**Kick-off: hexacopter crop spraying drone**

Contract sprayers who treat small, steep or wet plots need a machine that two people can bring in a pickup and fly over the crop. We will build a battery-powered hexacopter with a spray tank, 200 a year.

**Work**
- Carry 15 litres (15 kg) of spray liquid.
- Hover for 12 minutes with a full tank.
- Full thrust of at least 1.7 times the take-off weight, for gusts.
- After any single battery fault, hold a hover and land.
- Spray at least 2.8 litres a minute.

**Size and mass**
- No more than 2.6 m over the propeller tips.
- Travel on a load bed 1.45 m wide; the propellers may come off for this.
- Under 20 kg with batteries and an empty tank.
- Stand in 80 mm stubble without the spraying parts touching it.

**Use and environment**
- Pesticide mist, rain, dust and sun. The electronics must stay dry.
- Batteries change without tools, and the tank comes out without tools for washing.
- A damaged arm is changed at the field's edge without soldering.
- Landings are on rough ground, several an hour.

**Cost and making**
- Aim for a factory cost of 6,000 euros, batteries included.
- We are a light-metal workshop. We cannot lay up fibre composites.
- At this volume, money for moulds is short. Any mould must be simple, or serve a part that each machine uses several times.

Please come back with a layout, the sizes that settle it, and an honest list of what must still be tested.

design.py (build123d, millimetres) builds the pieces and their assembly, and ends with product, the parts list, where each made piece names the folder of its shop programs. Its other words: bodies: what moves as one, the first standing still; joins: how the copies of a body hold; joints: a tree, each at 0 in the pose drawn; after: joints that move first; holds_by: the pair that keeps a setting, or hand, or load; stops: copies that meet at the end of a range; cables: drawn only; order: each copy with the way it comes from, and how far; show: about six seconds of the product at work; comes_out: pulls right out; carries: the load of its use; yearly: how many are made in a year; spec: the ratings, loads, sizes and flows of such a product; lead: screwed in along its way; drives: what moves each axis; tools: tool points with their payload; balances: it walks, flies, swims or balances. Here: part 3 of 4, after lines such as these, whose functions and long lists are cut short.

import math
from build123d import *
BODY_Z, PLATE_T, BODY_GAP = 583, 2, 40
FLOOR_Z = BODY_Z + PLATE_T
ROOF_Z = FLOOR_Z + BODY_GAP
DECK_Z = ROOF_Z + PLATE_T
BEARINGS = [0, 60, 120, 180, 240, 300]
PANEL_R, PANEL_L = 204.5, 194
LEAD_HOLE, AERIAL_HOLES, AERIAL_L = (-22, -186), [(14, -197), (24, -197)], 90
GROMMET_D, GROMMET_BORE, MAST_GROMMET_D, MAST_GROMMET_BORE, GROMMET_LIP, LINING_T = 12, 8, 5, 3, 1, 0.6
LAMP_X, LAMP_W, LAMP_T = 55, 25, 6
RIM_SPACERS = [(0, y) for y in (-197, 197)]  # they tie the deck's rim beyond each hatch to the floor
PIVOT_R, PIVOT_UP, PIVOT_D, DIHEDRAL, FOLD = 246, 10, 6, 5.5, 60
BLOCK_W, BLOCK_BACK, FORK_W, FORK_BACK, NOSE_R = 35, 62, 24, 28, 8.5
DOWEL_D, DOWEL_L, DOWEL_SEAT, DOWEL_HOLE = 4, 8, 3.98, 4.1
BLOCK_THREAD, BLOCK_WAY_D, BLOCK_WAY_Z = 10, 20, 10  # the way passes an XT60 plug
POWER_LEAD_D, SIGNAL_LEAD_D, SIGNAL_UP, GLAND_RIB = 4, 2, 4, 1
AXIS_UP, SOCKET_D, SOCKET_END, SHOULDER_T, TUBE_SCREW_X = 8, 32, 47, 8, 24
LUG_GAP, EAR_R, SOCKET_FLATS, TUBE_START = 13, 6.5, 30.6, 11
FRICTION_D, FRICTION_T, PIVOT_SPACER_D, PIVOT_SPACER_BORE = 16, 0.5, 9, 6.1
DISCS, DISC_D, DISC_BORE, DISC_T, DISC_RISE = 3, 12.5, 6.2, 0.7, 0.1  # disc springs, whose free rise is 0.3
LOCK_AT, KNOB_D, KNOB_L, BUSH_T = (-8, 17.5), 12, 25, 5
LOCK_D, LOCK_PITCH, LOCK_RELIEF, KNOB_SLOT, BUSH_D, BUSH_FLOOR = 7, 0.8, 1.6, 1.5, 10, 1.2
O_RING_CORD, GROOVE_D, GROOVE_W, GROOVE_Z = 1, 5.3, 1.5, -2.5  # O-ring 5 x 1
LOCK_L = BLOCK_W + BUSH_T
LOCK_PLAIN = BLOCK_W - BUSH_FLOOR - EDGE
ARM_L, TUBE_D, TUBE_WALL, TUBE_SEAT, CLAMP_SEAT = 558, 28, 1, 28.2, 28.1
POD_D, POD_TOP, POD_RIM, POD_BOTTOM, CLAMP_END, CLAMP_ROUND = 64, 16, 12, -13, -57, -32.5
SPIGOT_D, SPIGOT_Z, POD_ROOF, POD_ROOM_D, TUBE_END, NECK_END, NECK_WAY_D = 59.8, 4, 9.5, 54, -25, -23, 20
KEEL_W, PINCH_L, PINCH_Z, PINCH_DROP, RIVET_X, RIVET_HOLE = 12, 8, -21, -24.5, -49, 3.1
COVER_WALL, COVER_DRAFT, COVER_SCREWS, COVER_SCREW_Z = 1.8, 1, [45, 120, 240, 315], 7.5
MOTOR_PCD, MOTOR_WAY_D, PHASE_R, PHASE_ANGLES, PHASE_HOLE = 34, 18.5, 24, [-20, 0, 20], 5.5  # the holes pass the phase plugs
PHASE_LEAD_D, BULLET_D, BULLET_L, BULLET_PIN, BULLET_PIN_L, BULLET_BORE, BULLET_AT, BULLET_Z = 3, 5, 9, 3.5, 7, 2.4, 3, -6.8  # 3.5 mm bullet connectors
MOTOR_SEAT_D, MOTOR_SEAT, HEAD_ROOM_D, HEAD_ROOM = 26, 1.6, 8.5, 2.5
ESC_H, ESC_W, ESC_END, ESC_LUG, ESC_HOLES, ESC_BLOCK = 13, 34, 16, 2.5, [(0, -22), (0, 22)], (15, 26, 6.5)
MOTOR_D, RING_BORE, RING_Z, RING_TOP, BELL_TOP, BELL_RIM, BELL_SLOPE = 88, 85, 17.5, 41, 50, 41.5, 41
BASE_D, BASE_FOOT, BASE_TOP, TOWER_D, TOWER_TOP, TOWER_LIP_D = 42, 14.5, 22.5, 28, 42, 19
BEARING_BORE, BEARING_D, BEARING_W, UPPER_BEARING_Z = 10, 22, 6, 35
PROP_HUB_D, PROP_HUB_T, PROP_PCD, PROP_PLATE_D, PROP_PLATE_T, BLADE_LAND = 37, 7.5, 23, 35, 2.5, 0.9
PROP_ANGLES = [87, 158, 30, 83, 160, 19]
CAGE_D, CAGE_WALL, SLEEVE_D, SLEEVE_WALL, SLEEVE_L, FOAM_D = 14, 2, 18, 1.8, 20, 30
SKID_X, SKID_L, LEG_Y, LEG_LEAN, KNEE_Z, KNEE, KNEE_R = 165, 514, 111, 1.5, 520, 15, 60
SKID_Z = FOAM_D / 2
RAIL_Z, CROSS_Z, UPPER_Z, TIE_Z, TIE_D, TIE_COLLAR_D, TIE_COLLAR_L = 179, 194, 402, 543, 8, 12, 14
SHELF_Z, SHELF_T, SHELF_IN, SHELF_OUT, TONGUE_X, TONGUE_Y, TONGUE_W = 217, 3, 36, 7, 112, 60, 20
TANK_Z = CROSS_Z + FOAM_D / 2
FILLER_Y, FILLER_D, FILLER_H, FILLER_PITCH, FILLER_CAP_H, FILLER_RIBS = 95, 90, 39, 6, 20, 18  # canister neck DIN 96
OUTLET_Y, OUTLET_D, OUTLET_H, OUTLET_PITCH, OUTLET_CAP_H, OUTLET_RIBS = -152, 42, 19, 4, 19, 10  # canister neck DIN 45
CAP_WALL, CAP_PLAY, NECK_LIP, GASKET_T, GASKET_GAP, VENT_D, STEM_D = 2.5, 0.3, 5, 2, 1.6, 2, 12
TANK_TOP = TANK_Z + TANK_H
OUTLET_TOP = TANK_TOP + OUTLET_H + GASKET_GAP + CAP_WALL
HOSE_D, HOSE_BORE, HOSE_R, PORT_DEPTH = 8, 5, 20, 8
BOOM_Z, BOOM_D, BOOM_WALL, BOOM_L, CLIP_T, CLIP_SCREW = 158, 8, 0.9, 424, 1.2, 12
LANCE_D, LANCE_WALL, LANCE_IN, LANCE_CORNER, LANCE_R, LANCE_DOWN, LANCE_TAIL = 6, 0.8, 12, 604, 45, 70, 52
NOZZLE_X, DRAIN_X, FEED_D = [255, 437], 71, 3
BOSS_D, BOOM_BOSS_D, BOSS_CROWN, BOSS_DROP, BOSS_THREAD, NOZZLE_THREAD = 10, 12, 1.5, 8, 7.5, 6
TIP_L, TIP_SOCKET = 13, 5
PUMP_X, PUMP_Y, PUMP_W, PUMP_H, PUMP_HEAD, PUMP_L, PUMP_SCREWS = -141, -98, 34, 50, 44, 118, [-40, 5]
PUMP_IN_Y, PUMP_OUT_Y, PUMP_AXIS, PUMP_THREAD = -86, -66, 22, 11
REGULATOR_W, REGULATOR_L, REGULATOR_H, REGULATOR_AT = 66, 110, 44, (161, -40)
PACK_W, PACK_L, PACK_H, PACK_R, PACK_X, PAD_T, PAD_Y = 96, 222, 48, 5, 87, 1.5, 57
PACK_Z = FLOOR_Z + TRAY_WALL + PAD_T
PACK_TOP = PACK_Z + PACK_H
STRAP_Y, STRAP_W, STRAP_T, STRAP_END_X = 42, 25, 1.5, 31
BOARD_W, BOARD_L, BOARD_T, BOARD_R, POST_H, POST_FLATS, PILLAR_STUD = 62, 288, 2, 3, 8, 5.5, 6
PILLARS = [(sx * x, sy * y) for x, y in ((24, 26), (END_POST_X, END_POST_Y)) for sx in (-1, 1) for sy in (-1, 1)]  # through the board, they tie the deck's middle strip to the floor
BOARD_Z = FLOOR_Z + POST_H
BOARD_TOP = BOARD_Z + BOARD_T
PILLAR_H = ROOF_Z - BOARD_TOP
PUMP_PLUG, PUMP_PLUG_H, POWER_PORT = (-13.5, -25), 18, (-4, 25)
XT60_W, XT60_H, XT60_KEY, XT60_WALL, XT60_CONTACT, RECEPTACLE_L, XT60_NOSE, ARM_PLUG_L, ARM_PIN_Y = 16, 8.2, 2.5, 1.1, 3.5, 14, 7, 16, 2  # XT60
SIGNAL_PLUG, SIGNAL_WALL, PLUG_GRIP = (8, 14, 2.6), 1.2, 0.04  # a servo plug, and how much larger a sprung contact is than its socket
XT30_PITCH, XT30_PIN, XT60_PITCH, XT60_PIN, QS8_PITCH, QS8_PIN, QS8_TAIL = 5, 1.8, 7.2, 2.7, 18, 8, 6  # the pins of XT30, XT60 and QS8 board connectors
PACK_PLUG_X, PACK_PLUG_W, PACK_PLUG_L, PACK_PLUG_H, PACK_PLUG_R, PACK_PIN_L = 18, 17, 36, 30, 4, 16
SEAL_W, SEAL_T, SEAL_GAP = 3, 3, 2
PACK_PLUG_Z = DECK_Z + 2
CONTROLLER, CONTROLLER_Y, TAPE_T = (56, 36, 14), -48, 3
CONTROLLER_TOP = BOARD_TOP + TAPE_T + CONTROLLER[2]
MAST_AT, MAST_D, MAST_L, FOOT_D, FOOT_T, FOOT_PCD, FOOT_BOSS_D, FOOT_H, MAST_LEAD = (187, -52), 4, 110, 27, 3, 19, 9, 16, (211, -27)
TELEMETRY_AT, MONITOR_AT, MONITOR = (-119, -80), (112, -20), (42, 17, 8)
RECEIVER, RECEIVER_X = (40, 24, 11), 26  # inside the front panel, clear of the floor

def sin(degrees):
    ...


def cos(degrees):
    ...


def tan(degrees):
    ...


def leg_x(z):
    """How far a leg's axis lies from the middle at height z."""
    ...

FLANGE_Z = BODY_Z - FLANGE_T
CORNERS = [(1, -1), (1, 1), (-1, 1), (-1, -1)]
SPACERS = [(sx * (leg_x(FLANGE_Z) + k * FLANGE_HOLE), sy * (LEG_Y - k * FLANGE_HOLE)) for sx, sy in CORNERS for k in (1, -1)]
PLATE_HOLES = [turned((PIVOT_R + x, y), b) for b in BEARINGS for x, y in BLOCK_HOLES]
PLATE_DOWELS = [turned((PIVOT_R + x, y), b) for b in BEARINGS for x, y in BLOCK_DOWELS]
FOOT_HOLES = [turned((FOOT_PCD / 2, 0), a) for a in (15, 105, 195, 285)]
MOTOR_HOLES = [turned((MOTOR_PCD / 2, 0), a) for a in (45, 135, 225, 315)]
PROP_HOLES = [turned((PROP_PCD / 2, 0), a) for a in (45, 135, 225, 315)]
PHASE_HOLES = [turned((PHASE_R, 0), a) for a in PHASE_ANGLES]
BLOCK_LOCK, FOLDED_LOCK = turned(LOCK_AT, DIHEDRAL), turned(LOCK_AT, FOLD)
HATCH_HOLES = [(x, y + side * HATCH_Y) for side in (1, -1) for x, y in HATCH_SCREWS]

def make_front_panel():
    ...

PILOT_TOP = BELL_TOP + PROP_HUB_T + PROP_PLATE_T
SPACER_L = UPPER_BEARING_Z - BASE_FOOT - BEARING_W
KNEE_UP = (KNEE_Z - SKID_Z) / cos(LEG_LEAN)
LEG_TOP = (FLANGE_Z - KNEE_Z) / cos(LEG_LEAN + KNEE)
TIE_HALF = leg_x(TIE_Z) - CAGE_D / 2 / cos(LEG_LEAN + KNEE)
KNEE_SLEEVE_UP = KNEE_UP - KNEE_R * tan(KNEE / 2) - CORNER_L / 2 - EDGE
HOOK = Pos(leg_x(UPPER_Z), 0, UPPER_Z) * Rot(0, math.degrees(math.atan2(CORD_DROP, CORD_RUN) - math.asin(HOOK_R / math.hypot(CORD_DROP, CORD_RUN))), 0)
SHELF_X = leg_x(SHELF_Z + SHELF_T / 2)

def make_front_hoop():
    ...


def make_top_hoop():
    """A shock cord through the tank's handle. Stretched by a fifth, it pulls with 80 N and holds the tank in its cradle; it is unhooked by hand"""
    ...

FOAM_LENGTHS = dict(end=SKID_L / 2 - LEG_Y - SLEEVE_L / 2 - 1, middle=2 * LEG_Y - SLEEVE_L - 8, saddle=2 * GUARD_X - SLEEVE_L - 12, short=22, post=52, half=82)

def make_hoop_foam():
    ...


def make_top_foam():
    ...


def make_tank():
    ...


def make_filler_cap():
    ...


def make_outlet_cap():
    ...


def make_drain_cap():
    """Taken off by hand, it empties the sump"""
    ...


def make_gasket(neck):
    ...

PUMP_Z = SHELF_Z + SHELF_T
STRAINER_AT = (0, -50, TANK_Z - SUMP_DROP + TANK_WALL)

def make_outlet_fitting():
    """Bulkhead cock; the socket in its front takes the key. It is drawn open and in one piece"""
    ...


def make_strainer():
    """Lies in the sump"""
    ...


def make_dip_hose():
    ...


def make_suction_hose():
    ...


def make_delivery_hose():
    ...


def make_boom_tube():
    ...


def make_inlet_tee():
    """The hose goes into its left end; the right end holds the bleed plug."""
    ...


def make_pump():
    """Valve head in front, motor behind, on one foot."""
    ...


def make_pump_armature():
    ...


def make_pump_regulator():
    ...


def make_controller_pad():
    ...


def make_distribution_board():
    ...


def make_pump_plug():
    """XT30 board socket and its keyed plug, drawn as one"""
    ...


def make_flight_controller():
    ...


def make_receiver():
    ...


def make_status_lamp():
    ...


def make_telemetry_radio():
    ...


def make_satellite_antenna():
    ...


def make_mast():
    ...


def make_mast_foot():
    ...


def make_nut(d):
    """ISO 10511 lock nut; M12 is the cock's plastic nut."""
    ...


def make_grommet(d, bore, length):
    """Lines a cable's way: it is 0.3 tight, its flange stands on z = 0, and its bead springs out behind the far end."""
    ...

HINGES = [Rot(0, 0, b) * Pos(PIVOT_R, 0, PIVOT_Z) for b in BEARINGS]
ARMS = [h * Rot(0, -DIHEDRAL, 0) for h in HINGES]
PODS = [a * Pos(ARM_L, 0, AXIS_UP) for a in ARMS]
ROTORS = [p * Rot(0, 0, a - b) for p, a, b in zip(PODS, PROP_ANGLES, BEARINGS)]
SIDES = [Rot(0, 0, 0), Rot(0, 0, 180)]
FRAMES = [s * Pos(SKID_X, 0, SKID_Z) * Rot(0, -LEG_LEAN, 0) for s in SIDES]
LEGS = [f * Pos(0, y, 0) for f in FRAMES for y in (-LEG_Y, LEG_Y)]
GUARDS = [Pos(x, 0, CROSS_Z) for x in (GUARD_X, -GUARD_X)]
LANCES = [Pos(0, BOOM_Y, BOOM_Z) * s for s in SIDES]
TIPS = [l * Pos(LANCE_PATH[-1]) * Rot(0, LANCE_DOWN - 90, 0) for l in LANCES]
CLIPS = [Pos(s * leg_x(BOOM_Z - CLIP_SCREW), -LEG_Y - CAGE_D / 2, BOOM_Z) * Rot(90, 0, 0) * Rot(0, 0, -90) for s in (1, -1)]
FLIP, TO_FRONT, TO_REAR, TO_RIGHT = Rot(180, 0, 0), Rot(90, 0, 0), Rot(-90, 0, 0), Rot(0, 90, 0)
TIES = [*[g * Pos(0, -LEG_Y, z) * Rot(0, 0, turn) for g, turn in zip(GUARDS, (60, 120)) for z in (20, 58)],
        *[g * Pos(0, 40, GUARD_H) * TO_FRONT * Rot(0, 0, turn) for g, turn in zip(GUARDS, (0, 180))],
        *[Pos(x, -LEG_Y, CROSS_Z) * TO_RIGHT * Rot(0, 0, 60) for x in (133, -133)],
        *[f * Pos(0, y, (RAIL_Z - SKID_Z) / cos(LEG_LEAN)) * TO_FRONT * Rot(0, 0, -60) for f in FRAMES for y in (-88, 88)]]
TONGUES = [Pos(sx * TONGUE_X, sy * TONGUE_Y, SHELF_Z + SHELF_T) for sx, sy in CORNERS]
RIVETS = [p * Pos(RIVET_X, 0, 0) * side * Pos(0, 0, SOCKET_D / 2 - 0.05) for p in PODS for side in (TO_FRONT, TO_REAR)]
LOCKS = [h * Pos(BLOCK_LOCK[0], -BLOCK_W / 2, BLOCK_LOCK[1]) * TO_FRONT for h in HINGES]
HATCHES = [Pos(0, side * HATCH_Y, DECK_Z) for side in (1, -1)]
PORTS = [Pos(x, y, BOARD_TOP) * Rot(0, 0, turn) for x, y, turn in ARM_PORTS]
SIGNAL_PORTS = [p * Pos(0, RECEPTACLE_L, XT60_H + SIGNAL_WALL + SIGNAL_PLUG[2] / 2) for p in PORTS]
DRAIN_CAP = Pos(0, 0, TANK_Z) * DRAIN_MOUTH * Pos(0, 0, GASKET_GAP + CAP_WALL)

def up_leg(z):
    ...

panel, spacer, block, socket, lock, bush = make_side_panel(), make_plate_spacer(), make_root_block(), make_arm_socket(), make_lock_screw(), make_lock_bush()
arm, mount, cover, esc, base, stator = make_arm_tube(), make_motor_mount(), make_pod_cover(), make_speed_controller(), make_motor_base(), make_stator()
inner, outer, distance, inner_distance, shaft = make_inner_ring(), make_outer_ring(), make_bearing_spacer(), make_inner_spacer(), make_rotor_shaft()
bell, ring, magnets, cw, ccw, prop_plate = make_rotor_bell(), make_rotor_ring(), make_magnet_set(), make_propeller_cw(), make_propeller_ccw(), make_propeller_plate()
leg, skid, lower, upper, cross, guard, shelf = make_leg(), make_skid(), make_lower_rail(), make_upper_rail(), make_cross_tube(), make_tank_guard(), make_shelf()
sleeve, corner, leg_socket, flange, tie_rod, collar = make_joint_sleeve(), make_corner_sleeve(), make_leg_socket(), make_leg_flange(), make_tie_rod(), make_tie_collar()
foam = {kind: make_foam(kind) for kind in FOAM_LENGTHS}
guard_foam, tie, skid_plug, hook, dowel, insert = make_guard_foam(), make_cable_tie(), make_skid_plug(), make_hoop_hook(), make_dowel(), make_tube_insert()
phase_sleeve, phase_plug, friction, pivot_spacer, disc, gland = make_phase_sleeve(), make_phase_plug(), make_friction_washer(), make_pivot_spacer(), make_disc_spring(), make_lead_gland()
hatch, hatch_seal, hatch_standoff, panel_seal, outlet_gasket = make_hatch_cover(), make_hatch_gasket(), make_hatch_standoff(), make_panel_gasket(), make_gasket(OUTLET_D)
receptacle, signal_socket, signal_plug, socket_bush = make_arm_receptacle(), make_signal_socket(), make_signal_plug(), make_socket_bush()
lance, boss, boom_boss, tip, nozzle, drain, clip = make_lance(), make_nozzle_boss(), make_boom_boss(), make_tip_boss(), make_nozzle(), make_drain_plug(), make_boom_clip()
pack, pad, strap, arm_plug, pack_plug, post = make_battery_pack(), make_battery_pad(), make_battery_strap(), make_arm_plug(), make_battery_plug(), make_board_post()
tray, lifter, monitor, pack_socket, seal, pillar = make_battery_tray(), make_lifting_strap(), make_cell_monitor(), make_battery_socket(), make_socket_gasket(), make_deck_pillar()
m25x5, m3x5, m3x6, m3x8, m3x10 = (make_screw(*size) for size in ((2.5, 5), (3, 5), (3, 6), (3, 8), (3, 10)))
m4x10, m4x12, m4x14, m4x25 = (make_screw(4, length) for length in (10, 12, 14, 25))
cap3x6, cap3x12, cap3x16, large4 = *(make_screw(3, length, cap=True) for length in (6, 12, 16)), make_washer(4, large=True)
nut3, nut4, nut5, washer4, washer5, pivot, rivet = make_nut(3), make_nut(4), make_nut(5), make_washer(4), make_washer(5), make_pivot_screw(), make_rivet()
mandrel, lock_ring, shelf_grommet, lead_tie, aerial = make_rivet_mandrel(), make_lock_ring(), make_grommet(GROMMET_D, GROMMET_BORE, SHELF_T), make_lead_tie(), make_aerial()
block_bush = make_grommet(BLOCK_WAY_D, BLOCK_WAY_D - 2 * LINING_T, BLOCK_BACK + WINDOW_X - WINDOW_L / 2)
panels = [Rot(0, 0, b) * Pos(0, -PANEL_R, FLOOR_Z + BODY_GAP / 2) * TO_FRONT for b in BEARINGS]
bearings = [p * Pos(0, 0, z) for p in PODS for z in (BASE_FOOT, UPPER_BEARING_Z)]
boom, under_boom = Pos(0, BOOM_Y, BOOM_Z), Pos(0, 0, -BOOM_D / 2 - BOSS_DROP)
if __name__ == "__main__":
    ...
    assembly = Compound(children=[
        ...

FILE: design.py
        panels[0] * make_front_panel(),  # Front panel-1
        *[p * panel for p in panels[1:]],  # Side panel
        *[p * Pos(0, 0, -SEAL_T) * panel_seal for p in panels],  # Panel gasket
        *[Pos(x, y, ROOF_Z) * hatch_standoff for x, y in HATCH_HOLES],  # Hatch standoff
        *[h * Pos(0, 0, SEAL_GAP - SEAL_T) * hatch_seal for h in HATCHES],  # Hatch gasket
        *[h * Pos(0, 0, SEAL_GAP) * hatch for h in HATCHES],  # Hatch cover
        *[Pos(x, y, DECK_Z + SEAL_GAP + PLATE_T) * m3x6 for x, y in HATCH_HOLES],  # Hatch screw
        *[Pos(x, y, FLOOR_Z) * spacer for x, y in SPACERS + RIM_SPACERS],  # Plate spacer
        *[h * block for h in HINGES],  # Root block
        *[Pos(x, y, BODY_Z) * dowel for x, y in PLATE_DOWELS],  # Floor dowel
        *[Pos(x, y, DECK_Z - DOWEL_L) * dowel for x, y in PLATE_DOWELS],  # Deck dowel
        *[Pos(x, y, BODY_Z) * FLIP * m4x10 for x, y in PLATE_HOLES + RIM_SPACERS],  # Floor screw
        *[Pos(x, y, DECK_Z) * m4x10 for x, y in PLATE_HOLES + SPACERS + RIM_SPACERS],  # Deck screw
        *[Pos(x, y, FLANGE_Z) * FLIP * m4x14 for x, y in SPACERS],  # Cage screw
        *[h * Pos(0, BLOCK_W / 2 - DISCS * DISC_T - DISC_RISE, 0) * TO_FRONT * pivot for h in HINGES],  # Pivot screw
        *[h * Pos(0, -BLOCK_W / 2 - k * DISC_T, 0) * TO_FRONT * disc for h in HINGES for k in range(DISCS)],  # Disc spring
        *[h * Pos(0, BLOCK_W / 2, 0) * TO_REAR * washer5 for h in HINGES],  # Pivot washer
        *[h * Pos(0, BLOCK_W / 2 + 1, 0) * TO_REAR * nut5 for h in HINGES],  # Pivot nut
        *[l * lock for l in LOCKS],  # Lock screw
        *[l * Pos(0, 0, GROOVE_Z - GROOVE_W / 2) * lock_ring for l in LOCKS],  # Lock ring
        *[h * Pos(BLOCK_LOCK[0], BLOCK_W / 2, BLOCK_LOCK[1]) * TO_REAR * bush for h in HINGES],  # Lock bush
        *[h * Pos(-BLOCK_BACK, 0, BLOCK_WAY_Z) * Rot(0, -90, 0) * block_bush for h in HINGES],  # Block bush
        *[h * Pos(-FORK_BACK, 0, BLOCK_WAY_Z) * TO_RIGHT * gland for h in HINGES],  # Lead gland
        *[a * socket for a in ARMS],  # Arm socket
        *[a * Pos(TUBE_START, 0, AXIS_UP) * socket_bush for a in ARMS],  # Socket bush
        *[a * side * Pos(0, 0, (FORK_W - FRICTION_T) / 2) * friction for a in ARMS for side in (TO_FRONT, TO_REAR)],  # Friction washer
        *[a * TO_FRONT * pivot_spacer for a in ARMS],  # Pivot spacer
        *[a * Pos(TUBE_START, 0, AXIS_UP) * arm for a in ARMS[:4]],  # Black arm tube
        *[a * Pos(TUBE_START, 0, AXIS_UP) * arm for a in ARMS[4:]],  # Red arm tube
        *[a * Pos(TUBE_START, 0, AXIS_UP) * TO_RIGHT * insert for a in ARMS],  # Tube insert
        *[a * Pos(TUBE_SCREW_X, 0, AXIS_UP) * side * Pos(0, 0, SOCKET_FLATS / 2) * cap3x6 for a in ARMS for side in (Rot(0, 0, 0), FLIP)],  # Tube screw
        *[p * mount for p in PODS],  # Motor mount
        *[p * Pos(CLAMP_END + PINCH_L / 2, -KEEL_W / 2, PINCH_Z) * TO_FRONT * cap3x12 for p in PODS],  # Pinch screw
        *[r * rivet for r in RIVETS],  # Mount rivet
        *[r * mandrel for r in RIVETS],  # Rivet mandrel
        *[p * Pos(x, y, POD_ROOF) * phase_sleeve for p in PODS for x, y in PHASE_HOLES],  # Phase sleeve
        *[p * esc for p in PODS],  # Speed controller
        *[p * Pos(BULLET_AT, y, BULLET_Z) * TO_RIGHT * phase_plug for p in PODS for _, y in PHASE_HOLES],  # Phase plug
        *[p * Pos(x, y, POD_ROOF - ESC_LUG) * FLIP * m3x8 for p in PODS for x, y in ESC_HOLES],  # Controller screw
        *[p * Pos(x, y, POD_ROOF + HEAD_ROOM) * FLIP * m4x10 for p in PODS for x, y in MOTOR_HOLES],  # Motor screw
        *[p * cover for p in PODS],  # Pod cover
        *[p * Rot(0, 0, a) * Pos(POD_D / 2, 0, COVER_SCREW_Z) * TO_RIGHT * m25x5 for p in PODS for a in COVER_SCREWS],  # Cover screw
        *[p * base for p in PODS],  # Motor base
        *[p * stator for p in PODS],  # Stator
        *[b * outer for b in bearings],  # Bearing outer ring
        *[b * inner for b in bearings],  # Bearing inner ring
        *[p * Pos(0, 0, UPPER_BEARING_Z - SPACER_L / 2) * distance for p in PODS],  # Bearing spacer
        *[r * shaft for r in ROTORS],  # Rotor shaft
        *[r * Pos(0, 0, UPPER_BEARING_Z - SPACER_L / 2) * inner_distance for r in ROTORS],  # Inner spacer
        *[r * Pos(0, 0, BASE_FOOT) * FLIP * large4 for r in ROTORS],  # Shaft washer
        *[r * Pos(0, 0, BASE_FOOT - 1) * FLIP * m4x10 for r in ROTORS],  # Shaft screw
        *[r * bell for r in ROTORS],  # Rotor bell
        *[r * Pos(0, 0, (RING_Z + RING_TOP) / 2) * ring for r in ROTORS],  # Rotor ring
        *[r * magnets for r in ROTORS],  # Magnet set
        *[r * Pos(0, 0, BELL_TOP) * cw for r in ROTORS[0::2]],  # Propeller CW
        *[r * Pos(0, 0, BELL_TOP) * ccw for r in ROTORS[1::2]],  # Propeller CCW
        *[r * Pos(0, 0, BELL_TOP + PROP_HUB_T) * prop_plate for r in ROTORS],  # Propeller plate
        *[r * Pos(x, y, PILOT_TOP) * cap3x16 for r in ROTORS for x, y in PROP_HOLES],  # Propeller screw
        *[l * leg for l in LEGS],  # Leg
        *[f * TO_FRONT * skid for f in FRAMES],  # Skid
        *[l * TO_FRONT * sleeve for l in LEGS],  # Joint sleeve
        *[l * up_leg(UPPER_Z) * sleeve for l in LEGS],  # Joint sleeve
        *[g * Pos(0, y, 0) * TO_RIGHT * sleeve for y in (-LEG_Y, LEG_Y) for g in GUARDS],  # Joint sleeve
        *[l * up_leg((RAIL_Z + CROSS_Z) / 2) * corner for l in LEGS],  # Corner sleeve
        *[l * Pos(0, 0, KNEE_SLEEVE_UP) * corner for l in LEGS],  # Corner sleeve
        *[f * up_leg(RAIL_Z) * Rot(0, 0, 90) * lower for f in FRAMES],  # Lower rail
        *[s * Pos(leg_x(UPPER_Z), 0, UPPER_Z) * Rot(0, -LEG_LEAN, 0) * Rot(0, 0, 90) * upper for s in SIDES],  # Upper rail
        *[Pos(0, y, CROSS_Z) * cross for y in (-LEG_Y, LEG_Y)],  # Cross tube
        *[g * guard for g in GUARDS],  # Tank guard
        *[s * Pos(SHELF_X, 0, SHELF_Z) * shelf for s in SIDES],  # Shelf
        *[Pos(0, y, TIE_Z) * tie_rod for y in (-LEG_Y, LEG_Y)],  # Tie rod
        *[Pos(s * (TIE_HALF - 10), y, TIE_Z) * TO_RIGHT * collar for y in (-LEG_Y, LEG_Y) for s in (1, -1)],  # Tie collar
        *[l * Pos(0, 0, KNEE_UP) * Rot(0, -KNEE, 0) * Pos(0, 0, LEG_TOP) * leg_socket for l in LEGS],  # Leg socket
        *[Pos(sx * leg_x(FLANGE_Z), sy * LEG_Y, FLANGE_Z) * Rot(0, 0, -45 * sx * sy) * flange for sx, sy in CORNERS],  # Leg flange
        Pos(0, 0, 0) * make_front_hoop(),  # Front hoop-1
        Pos(0, 0, 0) * make_top_hoop(),  # Top hoop-1
        *[s * HOOK * hook for s in SIDES],  # Hoop hook
        *[f * side * Pos(0, 0, SKID_L / 2) * skid_plug for f in FRAMES for side in (TO_FRONT, TO_REAR)],  # Skid plug
        *[f * side * Pos(0, 0, (SKID_L - FOAM_LENGTHS["end"]) / 2) * foam["end"] for f in FRAMES for side in (TO_FRONT, TO_REAR)],  # Skid foam
        *[f * up_leg(z) * TO_FRONT * foam["middle"] for z in (SKID_Z, RAIL_Z) for f in FRAMES],  # Rail foam
        *[Pos(0, y, CROSS_Z) * TO_RIGHT * foam["saddle"] for y in (-LEG_Y, LEG_Y)],  # Saddle foam
        *[Pos(x, y, CROSS_Z) * TO_RIGHT * foam["short"] for y in (-LEG_Y, LEG_Y) for x in (134, -134)],  # Short foam
        *[g * Pos(0, -LEG_Y, 12 + FOAM_LENGTHS["post"] / 2) * foam["post"] for g in GUARDS],  # Post foam
        Pos(leg_x(UPPER_Z), -58, UPPER_Z) * TO_FRONT * foam["half"],  # Upper foam-1
        *[g * guard_foam for g in GUARDS],  # Guard foam
        Pos(0, 0, 0) * make_hoop_foam(),  # Hoop foam-1
        Pos(0, 0, 0) * make_top_foam(),  # Top foam-1
        *[t * tie for t in TIES],  # Cable tie
        Pos(0, 0, TANK_Z) * make_tank(),  # Tank-1
        Pos(0, FILLER_Y, TANK_TOP + FILLER_H + GASKET_GAP + CAP_WALL) * make_filler_cap(),  # Filler cap-1
        Pos(0, OUTLET_Y, OUTLET_TOP) * make_outlet_cap(),  # Outlet cap-1
        Pos(0, FILLER_Y, TANK_TOP + FILLER_H + GASKET_GAP - GASKET_T) * make_gasket(FILLER_D),  # Filler gasket-1
        Pos(0, OUTLET_Y, OUTLET_TOP - CAP_WALL - GASKET_T) * outlet_gasket,  # Outlet gasket-1
        DRAIN_CAP * make_drain_cap(),  # Drain cap-1
        DRAIN_CAP * Pos(0, 0, -CAP_WALL - GASKET_T) * outlet_gasket,  # Outlet gasket-2
        Pos(0, OUTLET_Y, OUTLET_TOP) * make_outlet_fitting(),  # Outlet cock-1
        Pos(0, OUTLET_Y, OUTLET_TOP - CAP_WALL) * FLIP * make_nut(STEM_D),  # Cock nut-1
        Pos(STRAINER_AT) * make_strainer(),  # Strainer-1
        Pos(0, 0, 0) * make_dip_hose(),  # Dip hose-1
        Pos(0, 0, 0) * make_suction_hose(),  # Suction hose-1
        Pos(0, 0, 0) * make_delivery_hose(),  # Delivery hose-1
        Pos(PUMP_X, 0, PUMP_Z) * make_pump(),  # Pump-1

        Pos(PUMP_X, PUMP_Y + PUMP_HEAD, PUMP_Z + PUMP_AXIS + 5) * TO_FRONT * make_pump_armature(),  # Pump armature-1
        Pos(*REGULATOR_AT, PUMP_Z) * make_pump_regulator(),  # Pump regulator-1
        *[Pos(x, y, SHELF_Z) * FLIP * m4x12 for x in (PUMP_X, -PUMP_X) for y in PUMP_SCREWS],  # Shelf screw
        *[t * shelf_grommet for t in TONGUES],  # Shelf grommet
        *[t * Pos(0, 0, GROMMET_LIP + 2.35) * Rot(0, 0, 90) * lead_tie for t in (*TONGUES, Pos(*LEAD_HOLE, FLOOR_Z) * Rot(0, 0, 90))],  # Lead tie
        boom * make_boom_tube(),  # Boom tube-1
        *[l * lance for l in LANCES],  # Lance
        *[boom * place * boom_boss for place in (Pos(DRAIN_X, 0, 0), Pos(-DRAIN_X, 0, 0), TO_FRONT)],  # Boom boss
        *[l * Pos(x, 0, 0) * boss for l in LANCES for x in NOZZLE_X],  # Nozzle boss
        *[t * tip for t in TIPS],  # Tip boss
        *[l * Pos(NOZZLE_X[0], 0, -LANCE_D / 2 - BOSS_DROP) * nozzle for l in LANCES],  # Inner nozzle
        *[l * Pos(NOZZLE_X[1], 0, -LANCE_D / 2 - BOSS_DROP) * nozzle for l in LANCES],  # Nozzle
        *[t * Pos(0, 0, TIP_SOCKET - TIP_L) * nozzle for t in TIPS],  # Nozzle
        *[boom * Pos(x, 0, 0) * under_boom * drain for x in (DRAIN_X, -DRAIN_X)],  # Drain plug
        boom * TO_FRONT * under_boom * make_inlet_tee(),  # Inlet tee-1
        *[c * clip for c in CLIPS],  # Boom clip
        *[c * Pos(CLIP_SCREW, 0, z) * washer4 for z in (2 * CLIP_T, -CAGE_D - 0.8) for c in CLIPS],  # Clip washer
        *[c * Pos(CLIP_SCREW, 0, 2 * CLIP_T + 0.8) * m4x25 for c in CLIPS],  # Clip screw
        *[c * Pos(CLIP_SCREW, 0, -CAGE_D - 0.8) * FLIP * nut4 for c in CLIPS],  # Clip nut
        Pos(0, 0, BOARD_Z) * make_distribution_board(),  # Distribution board-1
        *[Pos(x, y, FLOOR_Z) * post for x, y in PILLARS],  # Board post
        *[Pos(x, y, BODY_Z) * FLIP * m3x5 for x, y in PILLARS],  # Post screw
        *[Pos(x, y, BOARD_TOP) * pillar for x, y in PILLARS],  # Deck pillar
        *[Pos(x, y, DECK_Z) * m3x6 for x, y in PILLARS],  # Pillar screw
        *[p * receptacle for p in PORTS],  # Arm receptacle
        *[p * Pos(0, RECEPTACLE_L, 0) * arm_plug for p in PORTS],  # Arm plug
        *[p * signal_socket for p in SIGNAL_PORTS],  # Signal socket
        *[p * signal_plug for p in SIGNAL_PORTS],  # Signal plug
        *[s * Pos(PACK_PLUG_X, 0, BOARD_TOP) * pack_socket for s in SIDES],  # Battery socket
        *[s * Pos(PACK_PLUG_X, 0, ROOF_Z - SEAL_GAP) * seal for s in SIDES],  # Socket gasket
        *[s * Pos(PACK_PLUG_X, 0, PACK_PLUG_Z) * pack_plug for s in SIDES],  # Battery plug
        Pos(*PUMP_PLUG, BOARD_TOP) * make_pump_plug(),  # Pump plug-1
        Pos(0, CONTROLLER_Y, BOARD_TOP) * make_controller_pad(),  # Controller pad-1
        Pos(0, CONTROLLER_Y, BOARD_TOP + TAPE_T) * make_flight_controller(),  # Flight controller-1
        panels[0] * Pos(RECEIVER_X, 0, 0) * FLIP * make_receiver(),  # Receiver-1
        Pos(*LEAD_HOLE, FLOOR_Z) * make_grommet(GROMMET_D, GROMMET_BORE, PLATE_T),  # Floor grommet-1
        Pos(*MAST_LEAD, DECK_Z) * make_grommet(MAST_GROMMET_D, MAST_GROMMET_BORE, PLATE_T),  # Deck grommet-1
        *[Pos(x, y, FLOOR_Z) * aerial for x, y in AERIAL_HOLES],  # Aerial
        Pos(*TELEMETRY_AT, BODY_Z) * make_telemetry_radio(),  # Telemetry radio-1
        panels[0] * Pos(LAMP_X, 0, PLATE_T) * make_status_lamp(),  # Status lamp-1
        *[s * Pos(PACK_X, 0, FLOOR_Z) * tray for s in SIDES],  # Battery tray
        *[s * Pos(PACK_X, y, PACK_Z - PAD_T) * pad for s in SIDES for y in (-PAD_Y, PAD_Y)],  # Battery pad
        *[s * Pos(PACK_X, 0, PACK_Z) * pack for s in SIDES],  # Battery pack
        *[s * Pos(PACK_X, 0, PACK_Z) * lifter for s in SIDES],  # Lifting strap
        *[s * Pos(0, -STRAP_Y, BODY_Z) * strap for s in SIDES],  # Battery strap
        *[s * Pos(*MONITOR_AT, PACK_TOP) * monitor for s in SIDES],  # Cell monitor
        Pos(*MAST_AT, DECK_Z) * make_mast_foot(),  # Mast foot-1
        Pos(*MAST_AT, DECK_Z) * make_mast(),  # Mast-1
        Pos(*MAST_AT, DECK_Z + MAST_L) * make_satellite_antenna(),  # Satellite antenna-1
        *[Pos(*MAST_AT, DECK_Z + FOOT_T) * Pos(x, y, 0) * m3x10 for x, y in FOOT_HOLES],  # Foot screw
        *[Pos(*MAST_AT, ROOF_Z) * Pos(x, y, 0) * FLIP * nut3 for x, y in FOOT_HOLES],  # Foot nut
    ])


def copies(piece, first, last=None):
    return [f"{piece}-{n}" for n in range(first, (last or first) + 1)]


def share(piece, k, count):
    """The copies that belong to arm or side k."""
    return copies(piece, k * count + 1, (k + 1) * count)


def at(place, *point):
    return [round(v, 4) for v in (place * Pos(*point)).position]


def way(place, *direction):
    return [round(v, 6) for v in (place * Pos(*direction)).position - place.position]


def put(names, direction=None, travel=40):
    step = {"put": [names] if isinstance(names, str) else names}
    return {**step, "from": list(direction), "travel": travel} if direction else step


def placed(names, how):
    return {**put(names), "in_place": how}


def group(name, *steps):
    return {"group": name, "steps": list(steps)}


def thread(male, d, pitch, start, end):
    return {"male": male, "d": d, "pitch": pitch, "from": list(start), "to": list(end)}


def made(folder, material, finish, **more):
    return {"folder": folder, "material": material, "finish": finish, **more}


def bought(name, finish, grams, material, **more):
    return {"bought": name, "finish": finish, "grams": grams, "material": material, **more}


def lead(d, colour, corners, bodies=None, bundle=0, across=0):
    """A cable through its corners, each rounded to over three diameters; one of a bundle lies across to the left of the bundle's middle."""
    corners, bodies = [Vector(*c) for c in corners], bodies or ["frame"] * len(corners)
    headings = [(b - a).normalized() for a, b in zip(corners, corners[1:])]
    stops = [(bodies[0], corners[0], headings[0])]
    for k in range(1, len(corners) - 1):
        reach = 3.3 * (bundle or d) * tan(headings[k - 1].get_angle(headings[k]) / 2)
        room = min((corners[k] - corners[k - 1]).length, (corners[k + 1] - corners[k]).length)
        reach = max(reach, min(0.4 * room, 6 * (bundle or d)))
        stops += [(bodies[k], corners[k] - headings[k - 1] * reach, headings[k - 1]), (bodies[k], corners[k] + headings[k] * reach, headings[k])]
    stops.append((bodies[-1], corners[-1], headings[-1]))
    stops = [(b, p + Vector(-h.Y, h.X).normalized() * across if across else p, h) for b, p, h in stops]
    return {"d": d, "finish": f"{colour} rubber", "through": [[b, [round(v, 2) for v in p], [round(v, 4) for v in h]] for b, p, h in stops]}


def pair(d, corners, side, colours=("red", "black"), twisted=()):
    """Leads that lie side by side; side points to the first one at the start. On the way to each of the corners twisted, they turn about each other by 45 degrees."""
    corners, side = [Vector(*c) for c in corners], Vector(*side)
    headings = [(b - a).normalized() for a, b in zip(corners, corners[1:])]
    offsets = [side]
    for k, (a, b) in enumerate(zip(headings, headings[1:]), 1):
        side = side.rotate(Axis((0, 0, 0), a), 45 * (k in twisted))
        offsets.append(side - a * side.dot(b) / (1 + a.dot(b)))
        side -= (a + b) * side.dot(b) / (1 + a.dot(b))
    return [lead(d, colour, [c + o * ((len(colours) - 1) / 2 - n) * (d + 0.2) for c, o in zip(corners, [*offsets, side])]) for n, colour in enumerate(colours)]


def body_route(k, up=0):
    """From the arm's plug through its gland. The two side arms' leads turn back, and go low under their neighbours' and round the trays."""
    start, turn = (at(PORTS[k], 0, RECEPTACLE_L + ARM_PLUG_L + run, XT60_H / 2 + up) for run in (0, 14 if k % 3 else 35))
    lane = [] if k % 3 else [at(SIDES[k // 3], *p, FLOOR_LANE_Z + up) for p in LANE]
    inside = [at(HINGES[k], reach, 0, AXIS_UP + up) for reach in ((TURN_R if k % 3 else LANE_X) - PIVOT_R, 4 - FORK_BACK)]
    return [start, turn, *lane, *inside]


def arm_lead(k, d, colour, across, route):
    """On through fold and tube to the speed controller. It lies in waves in the tube, which give the 10 mm that folding takes."""
    waves = [(45, 0), *[(80 + 50 * n, WAVE * (-1) ** n) for n in range(8)], (470, 0)]
    arm = [at(ARMS[k], x, 0, AXIS_UP + z) for x, z in ((TUBE_START + 3, 0), *waves, (ARM_L + NECK_END + 1, 0))]
    return lead(d, colour, route + arm, ["frame"] * len(route) + [f"arm {k + 1}"] * len(arm), bundle=5, across=across)


def signal_lead(k):
    """From its plug it runs above the power leads, and from the fold on lies between them."""
    return arm_lead(k, SIGNAL_LEAD_D, "white", 0, [at(SIGNAL_PORTS[k], 0, SIGNAL_PLUG[1] / 2, 0), *body_route(k, SIGNAL_UP)[1:]])


def extension_lead(k):
    """From the flight controller's front or rear face to an arm's signal socket. It is laid before the deck goes on, between the pillars."""
    turn, end = (at(SIGNAL_PORTS[k], 0, -SIGNAL_PLUG[1] - run, 0) for run in (19, 0))
    x, y, z = turn
    if y < 0:
        return lead(SIGNAL_LEAD_D, "white", [(x, CONTROLLER_Y - CONTROLLER[1] / 2, z), *[turn] * bool(k % 3), end])
    return lead(SIGNAL_LEAD_D, "white", [*[(5 + 0.8 * x, reach, SIGNAL_Z) for reach in (CONTROLLER_Y + CONTROLLER[1] / 2, 36)], (x, 80, SIGNAL_Z), turn, end])


def phase_lead(k, colour, x, y):
    """Down from the stator through its sleeve, and round the speed controller's end to its plug."""
    return lead(PHASE_LEAD_D, colour, [at(PODS[k], *p) for p in ((x, y, BASE_TOP), (x, y, BULLET_Z), (BULLET_AT + BULLET_L, y, BULLET_Z))], [f"arm {k + 1}"] * 3)


def pack_lead(side, colour, pole):
    """It arches from the plug's top to the pack."""
    plug, pack = (PACK_PLUG_X, pole * QS8_PITCH / 2), (PACK_X - 25, pole * 19)
    return lead(6.5, colour, [at(side, *p) for p in ((*plug, PACK_PLUG_Z + PACK_PLUG_H), (*plug, ARCH_Z), (*pack, ARCH_Z), (*pack, PACK_TOP))])


def roof_route(x, y, to):
    """It leaves a socket in the flight controller's top, runs under the top plate, and turns aside before the front hatch."""
    return [(x, PORTS_Y, CONTROLLER_TOP), *[(*p, ROOF_LANE_Z) for p in ((x, PORTS_Y), (x, y), (to, y))]]


def twin_lead(corners):
    """Plus and minus for a unit that the flight controller feeds."""
    return pair(1.2, corners, (1, 0, 0), ("black", "black"))


def under_tank(y, left_z, right_z, aside=0):
    """Down through the left shelf's grommet, across, and up through the right one's."""
    return [(x, y + aside, z) for x, z in ((-TONGUE_X, left_z), (-TONGUE_X, UNDER_TANK_Z), (TONGUE_X, UNDER_TANK_Z), (TONGUE_X, right_z))]


def arm_steps(k):
    n, pod = k + 1, PODS[k]
    up, down, out, inward, left, right = (way(pod, *v) for v in ((0, 0, 1), (0, 0, -1), (1, 0, 0), (-1, 0, 0), (0, 1, 0), (0, -1, 0)))
    return [group(f"rotor {n}", put(f"Rotor bell-{n}"), put(f"Rotor shaft-{n}", up, 50), put(f"Rotor ring-{n}", down), put(f"Magnet set-{n}", down)),
            group(f"motor {n}", put(f"Motor base-{n}"), put([f"Bearing outer ring-{2 * n}", f"Bearing inner ring-{2 * n}"], down), put(f"Stator-{n}", up), put(f"@rotor {n}", up),
                  put(f"Inner spacer-{n}", down), put(f"Bearing spacer-{n}", down), put([f"Bearing outer ring-{2 * n - 1}", f"Bearing inner ring-{2 * n - 1}"], down),
                  put(f"Shaft washer-{n}", down), put(f"Shaft screw-{n}", down)),
            group(f"socket {n}", put(f"Arm socket-{n}"), put(f"Friction washer-{2 * n - 1}", right), put(f"Friction washer-{2 * n}", left)),
            # The motor's plugs pass the bare holes in the mount. The controller comes with its leads and plugs, which are drawn through tube, insert and socket; it comes out the same way
            group(f"arm {n}", put(f"Motor mount-{n}"), put(f"@motor {n}", up), put(share("Motor screw", k, 4), down), put(share("Phase sleeve", k, 3), down),
                  put(TUBES[k], inward, 50), put(f"Pinch screw-{n}", right), *[put([f"Mount rivet-{r}", f"Rivet mandrel-{r}"], side) for r, side in ((2 * n - 1, right), (2 * n, left))],
                  put(f"Tube insert-{n}", inward), put(f"@socket {n}", inward, 50), put(f"Tube screw-{2 * n - 1}", up), put(f"Tube screw-{2 * n}", down),
                  put(f"Speed controller-{n}", down), put(share("Controller screw", k, 2), down),
                  {"put": share("Phase plug", k, 3), "path": [way(pod, BULLET_PIN_L + 1, 0, 0), way(pod, 0, 0, -30)]}, put(f"Pod cover-{n}", down),
                  *[put(name, way(pod, cos(a), sin(a), 0)) for name, a in zip(share("Cover screw", k, len(COVER_SCREWS)), COVER_SCREWS)],
                  put(f"Socket bush-{n}", inward, 50), put(f"Pivot spacer-{n}", inward))]


def side_steps(k):
    frame = FRAMES[k]
    down, back, front = way(frame, 0, 0, -1), way(frame, 0, 1, 0), way(frame, 0, -1, 0)
    a, b = 2 * k + 1, 2 * k + 2
    return [*[group(f"leg {n}", put(f"Leg-{n}"), put(f"Leg socket-{n}", way(frame, -sin(KNEE), 0, cos(KNEE))), put(f"Corner sleeve-{4 + n}", down, 520),
                    put(f"Joint sleeve-{4 + n}", down, 420), put(f"Corner sleeve-{n}", down, 210)) for n in (a, b)],
            group(f"skid {k + 1}", put(f"Skid-{k + 1}"), put(f"Joint sleeve-{a}", front, 170), put(f"Joint sleeve-{b}", back, 170)),
            group(f"side {k + 1}", put(f"@leg {a}"), put([f"Lower rail-{k + 1}", f"Upper rail-{k + 1}", f"Shelf-{k + 1}"], back), put(f"@leg {b}", back), put(f"@skid {k + 1}", down)),
            group(f"cross {k + 1}", put(f"Cross tube-{k + 1}"), put(f"Joint sleeve-{8 + a}", RIGHT, 70), put(f"Joint sleeve-{8 + b}", LEFT, 70)),
            group(f"tie {k + 1}", put(f"Tie rod-{k + 1}"), put(f"Tie collar-{a}", RIGHT), put(f"Tie collar-{b}", LEFT)),
            group(f"lance {k + 1}", put(f"Lance-{k + 1}"), put(f"Nozzle boss-{b}", way(LANCES[k], -1, 0, 0), 260), put(f"Nozzle boss-{a}", way(LANCES[k], -1, 0, 0), 80),
                  put(f"Tip boss-{k + 1}", way(TIPS[k], 0, 0, -1)))]


ABOVE, BELOW, FRONT, REAR, RIGHT, LEFT = (0, 0, 1), (0, 0, -1), (0, -1, 0), (0, 1, 0), (1, 0, 0), (-1, 0, 0)
TUBES = copies("Black arm tube", 1, 4) + copies("Red arm tube", 1, 2)
PANELS = ["Front panel-1", *copies("Side panel", 1, 5)]
PROPELLERS = [f"Propeller {'CCW' if k % 2 else 'CW'}-{k // 2 + 1}" for k in range(6)]
SIX = range(1, 7)
ALU, HARD_ALU, LAMINATE, STAINLESS = "aluminium 6061-T6", "aluminium 7075-T6", "phenolic laminate", "stainless steel 304"
BLACK, RED, BRIGHT, RED_FOAM, CARBON, DECK_GREY = "#1c1c20 anodised", "#c8202c anodised", "aluminium", "#e0394a foam", "#3a3b40 plastic", "#8a8b96 plastic"
MOTOR_UNIT = "frameless outrunner motor 8015, 36 slots, 42 poles, 110 KV, 44.4 V, 45 A"
PUMP_UNIT = "DC motor 12 V 45 W with diaphragm pump head, 3.2 l/min, 5 bar, push-in ports for 8 mm hose"
RIVET_UNIT = "blind rivet 3 x 6, dome, aluminium, grip 1.5 to 3.5"
HOSE = dict(material="TPU", tube=HOSE_D, flexible=True)
UNLOCKED = round((LOCK_L + 1) / LOCK_PITCH) * 360
PARK = 105  # each propeller is set by hand to this angle to its arm; it then clears its neighbours, the boom and the ground when the arms fold
PARKED = [(PARK - (a - b) % 180) * (1 if k % 2 else -1) for k, (a, b) in enumerate(zip(PROP_ANGLES, BEARINGS))]
CORD_UNIT = "shock cord 8 mm, 250 long, with two crimped stainless steel hooks, 80 N at 295"
NOZZLE_THREADS = [thread(True, 6, 1, (0, 0, 0), (0, 0, NOZZLE_THREAD))]
LANE_X, LANE_Y, TURN_R, PORTS_Y, WAVE = 165, -143, 160, CONTROLLER_Y - 8, 10
LANE = [(66, LANE_Y), (135, LANE_Y), (LANE_X, -100)]
PUMP_LANE_Z, PANEL_Z, RECEIVER_Y = ROOF_Z - 1.9, FLOOR_Z + BODY_GAP / 2, RECEIVER[2] / 2 - PANEL_R
FLOOR_LANE_Z, SIGNAL_Z, ROOF_LANE_Z, UNDER_TANK_Z, ARCH_Z = FLOOR_Z + 5, CONTROLLER_TOP - 3, ROOF_Z - 5.5, 188, PACK_PLUG_Z + PACK_PLUG_H + 22
HOLE_X, HOLE_Y = LEAD_HOLE
REGULATOR_LEFT, REGULATOR_FRONT = REGULATOR_AT[0] - REGULATOR_W / 2, REGULATOR_AT[1] - REGULATOR_L / 2
COIL = [(-151 + 27 * cos(a), -128 + a / 150, 512 + 27 * sin(a)) for a in range(-60, -60 - 2 * 360, -60)]  # spare length, against the leg

product = {
    "name": "Six-rotor crop spraying drone, 15 litres",
    "yearly": 200,
    "pieces": {
        "Bottom plate": made("bottom_plate", ALU, "#3a3b40 anodised"), "Top plate": made("top_plate", ALU, "#8a8b96 anodised"),
        "Front panel": made("front_panel", LAMINATE, CARBON), "Side panel": made("side_panel", LAMINATE, CARBON),
        "Hatch cover": made("hatch_cover", ALU, "#8a8b96 anodised"), "Hatch gasket": made("hatch_gasket", "foam", "black foam"), "Panel gasket": made("panel_gasket", "foam", "black foam"),
        "Hatch standoff": {"bought": "STANDOFF M3x4"}, "Pivot spacer": made("pivot_spacer", ALU, BLACK),
        "Plate spacer": made("plate_spacer", ALU, RED), "Root block": made("root_block", ALU, BLACK), "Arm socket": made("arm_socket", ALU, BLACK),
        "Lock screw": made("lock_screw", HARD_ALU, RED, threads=[thread(True, 5, LOCK_PITCH, (0, 0, -LOCK_PLAIN - LOCK_RELIEF), (0, 0, -LOCK_L))]),
        "Lock bush": made("lock_bush", HARD_ALU, RED, threads=[thread(False, 5, LOCK_PITCH, (0, 0, -BUSH_FLOOR), (0, 0, BUSH_T))]),
        "Black arm tube": made("arm_tube", HARD_ALU, "#3f4046 paint"), "Red arm tube": made("arm_tube", HARD_ALU, "#dc3c4e paint"), "Tube insert": made("tube_insert", HARD_ALU, BRIGHT),
        "Motor mount": made("motor_mount", ALU, BLACK), "Pod cover": made("pod_cover", "ASA", "black plastic"),
        "Motor base": made("motor_base", ALU, BLACK), "Bearing spacer": made("bearing_spacer", ALU, BRIGHT), "Rotor shaft": made("rotor_shaft", "stainless steel 303", "stainless steel"),
        "Inner spacer": made("inner_spacer", ALU, BRIGHT), "Rotor bell": made("rotor_bell", ALU, BLACK), "Rotor ring": made("rotor_ring", "mild steel S235", "black paint"),
        **{f"Propeller {hand}": bought(f"carbon propeller 28 x 9.2 inches, {hand}, balanced, for four M3 on a 23 mm circle", "#55576a plastic", 95, "carbon fibre") for hand in ("CW", "CCW")},
        "Propeller plate": made("propeller_plate", ALU, BLACK),
        **{name: made(name.lower().replace(" ", "_"), ALU, BRIGHT) for name in ("Leg", "Skid", "Joint sleeve", "Corner sleeve", "Lower rail", "Upper rail", "Cross tube", "Shelf", "Leg socket", "Leg flange", "Front hoop")},
        "Tank guard": made("tank_guard", ALU, BRIGHT), "Tie rod": made("tie_rod", ALU, "dark grey paint"), "Tie collar": made("tie_collar", ALU, "dark grey paint"),
        "Top hoop": bought(CORD_UNIT, "black rubber", 11, "rubber", flexible=True), "Hoop hook": bought(CORD_UNIT, "stainless steel", 7, STAINLESS),
        **{name: made(name.lower().replace(" ", "_"), "foam", RED_FOAM) for name in ("Skid foam", "Rail foam", "Saddle foam", "Short foam", "Post foam", "Upper foam", "Guard foam", "Hoop foam", "Top foam")},
        "Tank": made("tank", "HDPE", "#e2e1e8 plastic"),
        "Filler cap": bought("canister screw cap DIN 96 with membrane vent, polypropylene", "#3c4ca0 plastic", 34, "PP"),
        "Outlet cap": bought("canister screw cap DIN 45 with a 12 mm port, polypropylene", "#4f6ccc plastic", 11, "PP"),
        "Drain cap": bought("canister screw cap DIN 45, polypropylene", "#e2e1e8 plastic", 11, "PP"),
        "Filler gasket": made("filler_gasket", "rubber FKM", "black rubber"), "Outlet gasket": made("outlet_gasket", "rubber FKM", "black rubber"),
        "Boom tube": made("boom_tube", STAINLESS, "dark grey paint"), "Lance": made("lance", STAINLESS, "stainless steel"),
        **{name: made(name.lower().replace(" ", "_"), STAINLESS, "stainless steel") for name in ("Boom boss", "Nozzle boss", "Tip boss")},
        "Mast foot": made("mast_foot", ALU, BRIGHT), "Mast": bought("carbon mast rod 4 x 110 for a satellite antenna", CARBON, 2.1, "carbon fibre"),
        "Distribution board": made("distribution_board", "FR4", "green"), "Battery tray": made("battery_tray", "ASA", DECK_GREY), "Socket gasket": made("socket_gasket", "foam", "black foam"),
        "Stator": bought(MOTOR_UNIT, "copper", 240, "copper"), "Magnet set": bought(MOTOR_UNIT, "nickel", 55, "steel"),
        "Bearing outer ring": {"bought": "BEARING 6900"}, "Bearing inner ring": {"bought": "BEARING 6900"},
        "Shaft washer": bought("large or penny washer ISO7093 M4, 12 x 1, zinc steel", "zinc steel", 0.77, "mild steel"),
        "Speed controller": bought("brushless speed controller for motor pods, 44.4 V 60 A, sensorless, potted, with three 3.5 mm bullet sockets", "dark grey paint", 60, "aluminium"),
        "Phase plug": bought("sleeved bullet plug 3.5 mm, gold-plated, 60 A", "black plastic", 0.8, "brass"),
        "Friction washer": bought("friction washer 6.2 x 16 x 0.5, resin-bonded lining, coefficient 0.35", "dark grey plastic", 0.15, LAMINATE),
        "Disc spring": bought("stainless disc spring 12.5 x 6.2 x 0.7, free height 1, 610 N", "stainless steel", 0.51, "stainless spring steel 301"),
        "Pivot screw": bought("shoulder screw 6 x 35, M5, ISO 7379, 12.9", "zinc steel", 11.5, "alloy steel 12.9", threads=[thread(True, 5, 0.8, (0, 0, -2.4), (0, 0, -9.5))]),
        "Lock ring": {"bought": "ORING 5x1", "finish": "black rubber", "material": "rubber NBR"},
        "Mount rivet": bought(RIVET_UNIT, BRIGHT, 0.13, "aluminium AlMg3.5", set=True), "Rivet mandrel": bought(RIVET_UNIT, "zinc steel", 0.17, "mild steel"),
        # Every bought screw that has no lock nut is set with medium threadlocker
        **{name: {"bought": size, "finish": "stainless steel"} for name, size in {
            "Floor screw": "ISO7380 M4x10", "Cage screw": "ISO7380 M4x14", "Shelf screw": "ISO7380 M4x12", "Clip screw": "ISO7380 M4x25", "Clip washer": "ISO7089 M4", "Clip nut": "ISO10511 M4",
            "Pivot washer": "ISO7089 M5", "Pivot nut": "ISO7040 M5", "Cover screw": "ISO7380 M2.5x5",
            "Motor screw": "ISO7380 M4x10", "Shaft screw": "ISO7380 M4x10", "Controller screw": "ISO7380 M3x8", "Floor dowel": "ISO2338 4x8", "Deck dowel": "ISO2338 4x8",
            "Post screw": "ISO7380 M3x5", "Foot screw": "ISO7380 M3x10", "Foot nut": "ISO10511 M3"}.items()},
        **{name: {"bought": size, "finish": "blackened steel"} for name, size in {
            "Deck screw": "ISO7380 M4x10", "Pillar screw": "ISO7380 M3x6", "Hatch screw": "ISO7380 M3x6", "Tube screw": "ISO4762 M3x6", "Pinch screw": "ISO4762 M3x12", "Propeller screw": "ISO4762 M3x16"}.items()},
        "Skid plug": bought("ribbed end plug for tube dia. 14 x 2", "dark grey rubber", 1.2, "TPE"),
        "Block bush": bought(f"flanged snap-in cable sleeve for a {BLOCK_WAY_D} mm hole", "black rubber", 0.8, "TPE", flexible=True),
        "Socket bush": bought("slit push-in cable sleeve, 18 across and 6 long", "black rubber", 0.3, "TPE", flexible=True),
        "Lead gland": bought(f"slit multi-cable sealing grommet for a {BLOCK_WAY_D} mm hole, leads 4, 4 and 2 mm, IP65", "black rubber", 4, "rubber EPDM"),
        **{name: bought(f"slit push-in grommet, hole {d}, bore {bore}, panel {panel}", "black rubber", grams, "TPE", flexible=True) for name, d, bore, panel, grams in (
            ("Shelf grommet", GROMMET_D, GROMMET_BORE, SHELF_T, 0.5), ("Floor grommet", GROMMET_D, GROMMET_BORE, PLATE_T, 0.4), ("Deck grommet", MAST_GROMMET_D, MAST_GROMMET_BORE, PLATE_T, 0.1))},
        "Phase sleeve": bought(f"slit push-in cable sleeve for a {PHASE_HOLE} mm hole, silicone", "black rubber", 0.17, "silicone", flexible=True),
        "Lead tie": bought("cable tie 2.5 x 100, nylon, 80 N", "black plastic", 0.3, "pa66", flexible=True),
        "Cable tie": bought("cable tie 3.6 x 140, nylon, 180 N", "white plastic", 0.7, "pa66", flexible=True),
        "Boom clip": bought("nylon P-clip 8 mm, 10 wide, M4", "white plastic", 0.75, "pa6", flexible=True),
        "Outlet cock": bought("bulkhead cock M12, push-in ports for 8 mm hose, with sealing lip", "#4f6ccc plastic", 16, "PP", threads=[thread(True, STEM_D, 1.5, (0, 0, 0), (0, 0, -14))]),
        "Cock nut": bought("plastic lock nut M12 x 1.5", "#4f6ccc plastic", 1.3, "PP", threads=[thread(False, STEM_D, 1.5, (0, 0, 0), (0, 0, 10))]),
        "Strainer": bought("suction strainer, 50 mesh, for 8 mm hose", "stainless steel", 22, "stainless steel 316"),
        "Dip hose": bought("polyurethane hose 8 x 5", "clear", 9, **HOSE), "Suction hose": bought("polyurethane hose 8 x 5", "#4a8ad0 plastic", 14, **HOSE),
        "Delivery hose": bought("polyurethane hose 8 x 5", "#e6dade plastic", 7, **HOSE),
        "Pump": bought(PUMP_UNIT, "black plastic", 300, "PP", threads=[thread(False, 4, 0.7, (0, y, 0), (0, y, PUMP_THREAD)) for y in PUMP_SCREWS]),
        "Pump armature": bought(PUMP_UNIT, "steel", 110, "steel"),
        "Pump regulator": bought("pump regulator and radio switch, 44.4 V to 12 V, 8 A, potted", "#ececf0 paint", 190, "aluminium",
                                 threads=[thread(False, 4, 0.7, (-PUMP_X - REGULATOR_AT[0], y - REGULATOR_AT[1], 0), (-PUMP_X - REGULATOR_AT[0], y - REGULATOR_AT[1], PUMP_THREAD)) for y in PUMP_SCREWS]),
        **{name: bought(f"hollow-cone spray nozzle, {angle} degrees, 0.53 l/min at 3 bar, with swirl core, sprung anti-drip ball and FKM sealing ring, M6", "stainless steel", 9, "stainless steel 316",
                        threads=NOZZLE_THREADS) for name, angle in (("Nozzle", 80), ("Inner nozzle", 40))},
        "Drain plug": bought("screw plug M6 with FKM sealing ring", "stainless steel", 3, "stainless steel 316", threads=NOZZLE_THREADS),
        "Inlet tee": bought("swivelling push-in branch tee M6 for 8 mm hose, with FKM sealing ring and bleed plug", "nickel", 24, "stainless steel 316", threads=NOZZLE_THREADS),
        "Board post": bought("hexagon standoff M3 x 8, female-female, 5.5 across flats, brass", "brass", 1.41, "brass", threads=[thread(False, 3, 0.5, (0, 0, end), (0, 0, POST_H / 2)) for end in (0, POST_H)]),
        "Deck pillar": bought("male-female hexagon standoff M3 x 30 + 6, 5.5 across flats, brass", "brass", 6.68, "brass",
                              threads=[thread(True, 3, 0.5, (0, 0, -0.75), (0, 0, -PILLAR_STUD)), thread(False, 3, 0.5, (0, 0, PILLAR_H), (0, 0, PILLAR_H - PILLAR_STUD))]),
        "Arm receptacle": bought("XT60PW-F female board connector, 60 A", "yellow plastic", 5, "brass"), "Arm plug": bought("XT60 male cable plug, 60 A", "yellow plastic", 4, "brass"),
        "Signal socket": bought("servo extension socket, keyed, 3 A", "black plastic", 0.6, "pa66"), "Signal plug": bought("servo plug, keyed, 3 A", "black plastic", 0.4, "pa66"),
        "Battery socket": bought("QS8 male flanged board connector with sunk pins, 110 A, 180 A peak", "black plastic", 30, "brass"),
        "Battery plug": bought("QS8-S female anti-spark plug with shrouded contacts, 110 A, 180 A peak", "black plastic", 28, "brass"),
        "Pump plug": bought("XT30 board connector with its plug, 15 A", "yellow plastic", 2.5, "brass"),
        "Controller pad": bought("double-sided foam tape 3 mm", "grey foam", 1, "foam"), "Battery pad": bought("self-adhesive grip pad 1.5 mm", "black rubber", 7, "foam"),
        "Flight controller": bought("flight controller 5 V 2.5 W, with gyroscopes, accelerometers and barometer", "grey paint", 55, "aluminium"),
        "Receiver": bought("radio receiver 2.4 GHz, 5 V 0.3 W", "black plastic", 14, "ABS"),
        "Aerial": bought("whip aerial 2.4 GHz in a push-in nylon tube", "white plastic", 0.8, "pa66"),
        "Telemetry radio": bought("telemetry radio with aerial, 5 V 0.5 W", "white plastic", 24, "ABS"),
        "Status lamp": bought("status lamp module 5 V 0.3 W", "white plastic", 8, "PC"),
        "Satellite antenna": bought("satellite receiver with compass, 5 V 0.3 W", "white plastic", 24, "ABS"),
        "Cell monitor": bought("cell voltage alarm for 12 cells", "#cfdc8c plastic", 12, "ABS"),
        "Battery pack": bought("lithium polymer battery pack 12S 44.4 V 10 Ah 25C, with thermistor and protection board for 130 A, 250 A peak, that cuts off a short circuit", DECK_GREY, 2350, "lithium polymer"),
        "Battery strap": bought("battery strap 25 mm, hook-and-loop webbing with buckle", "black fabric", 26, "fabric", flexible=True),
        "Lifting strap": bought("battery lifting strap 20 mm, hook-and-loop webbing", "black fabric", 7, "fabric", flexible=True),
    },
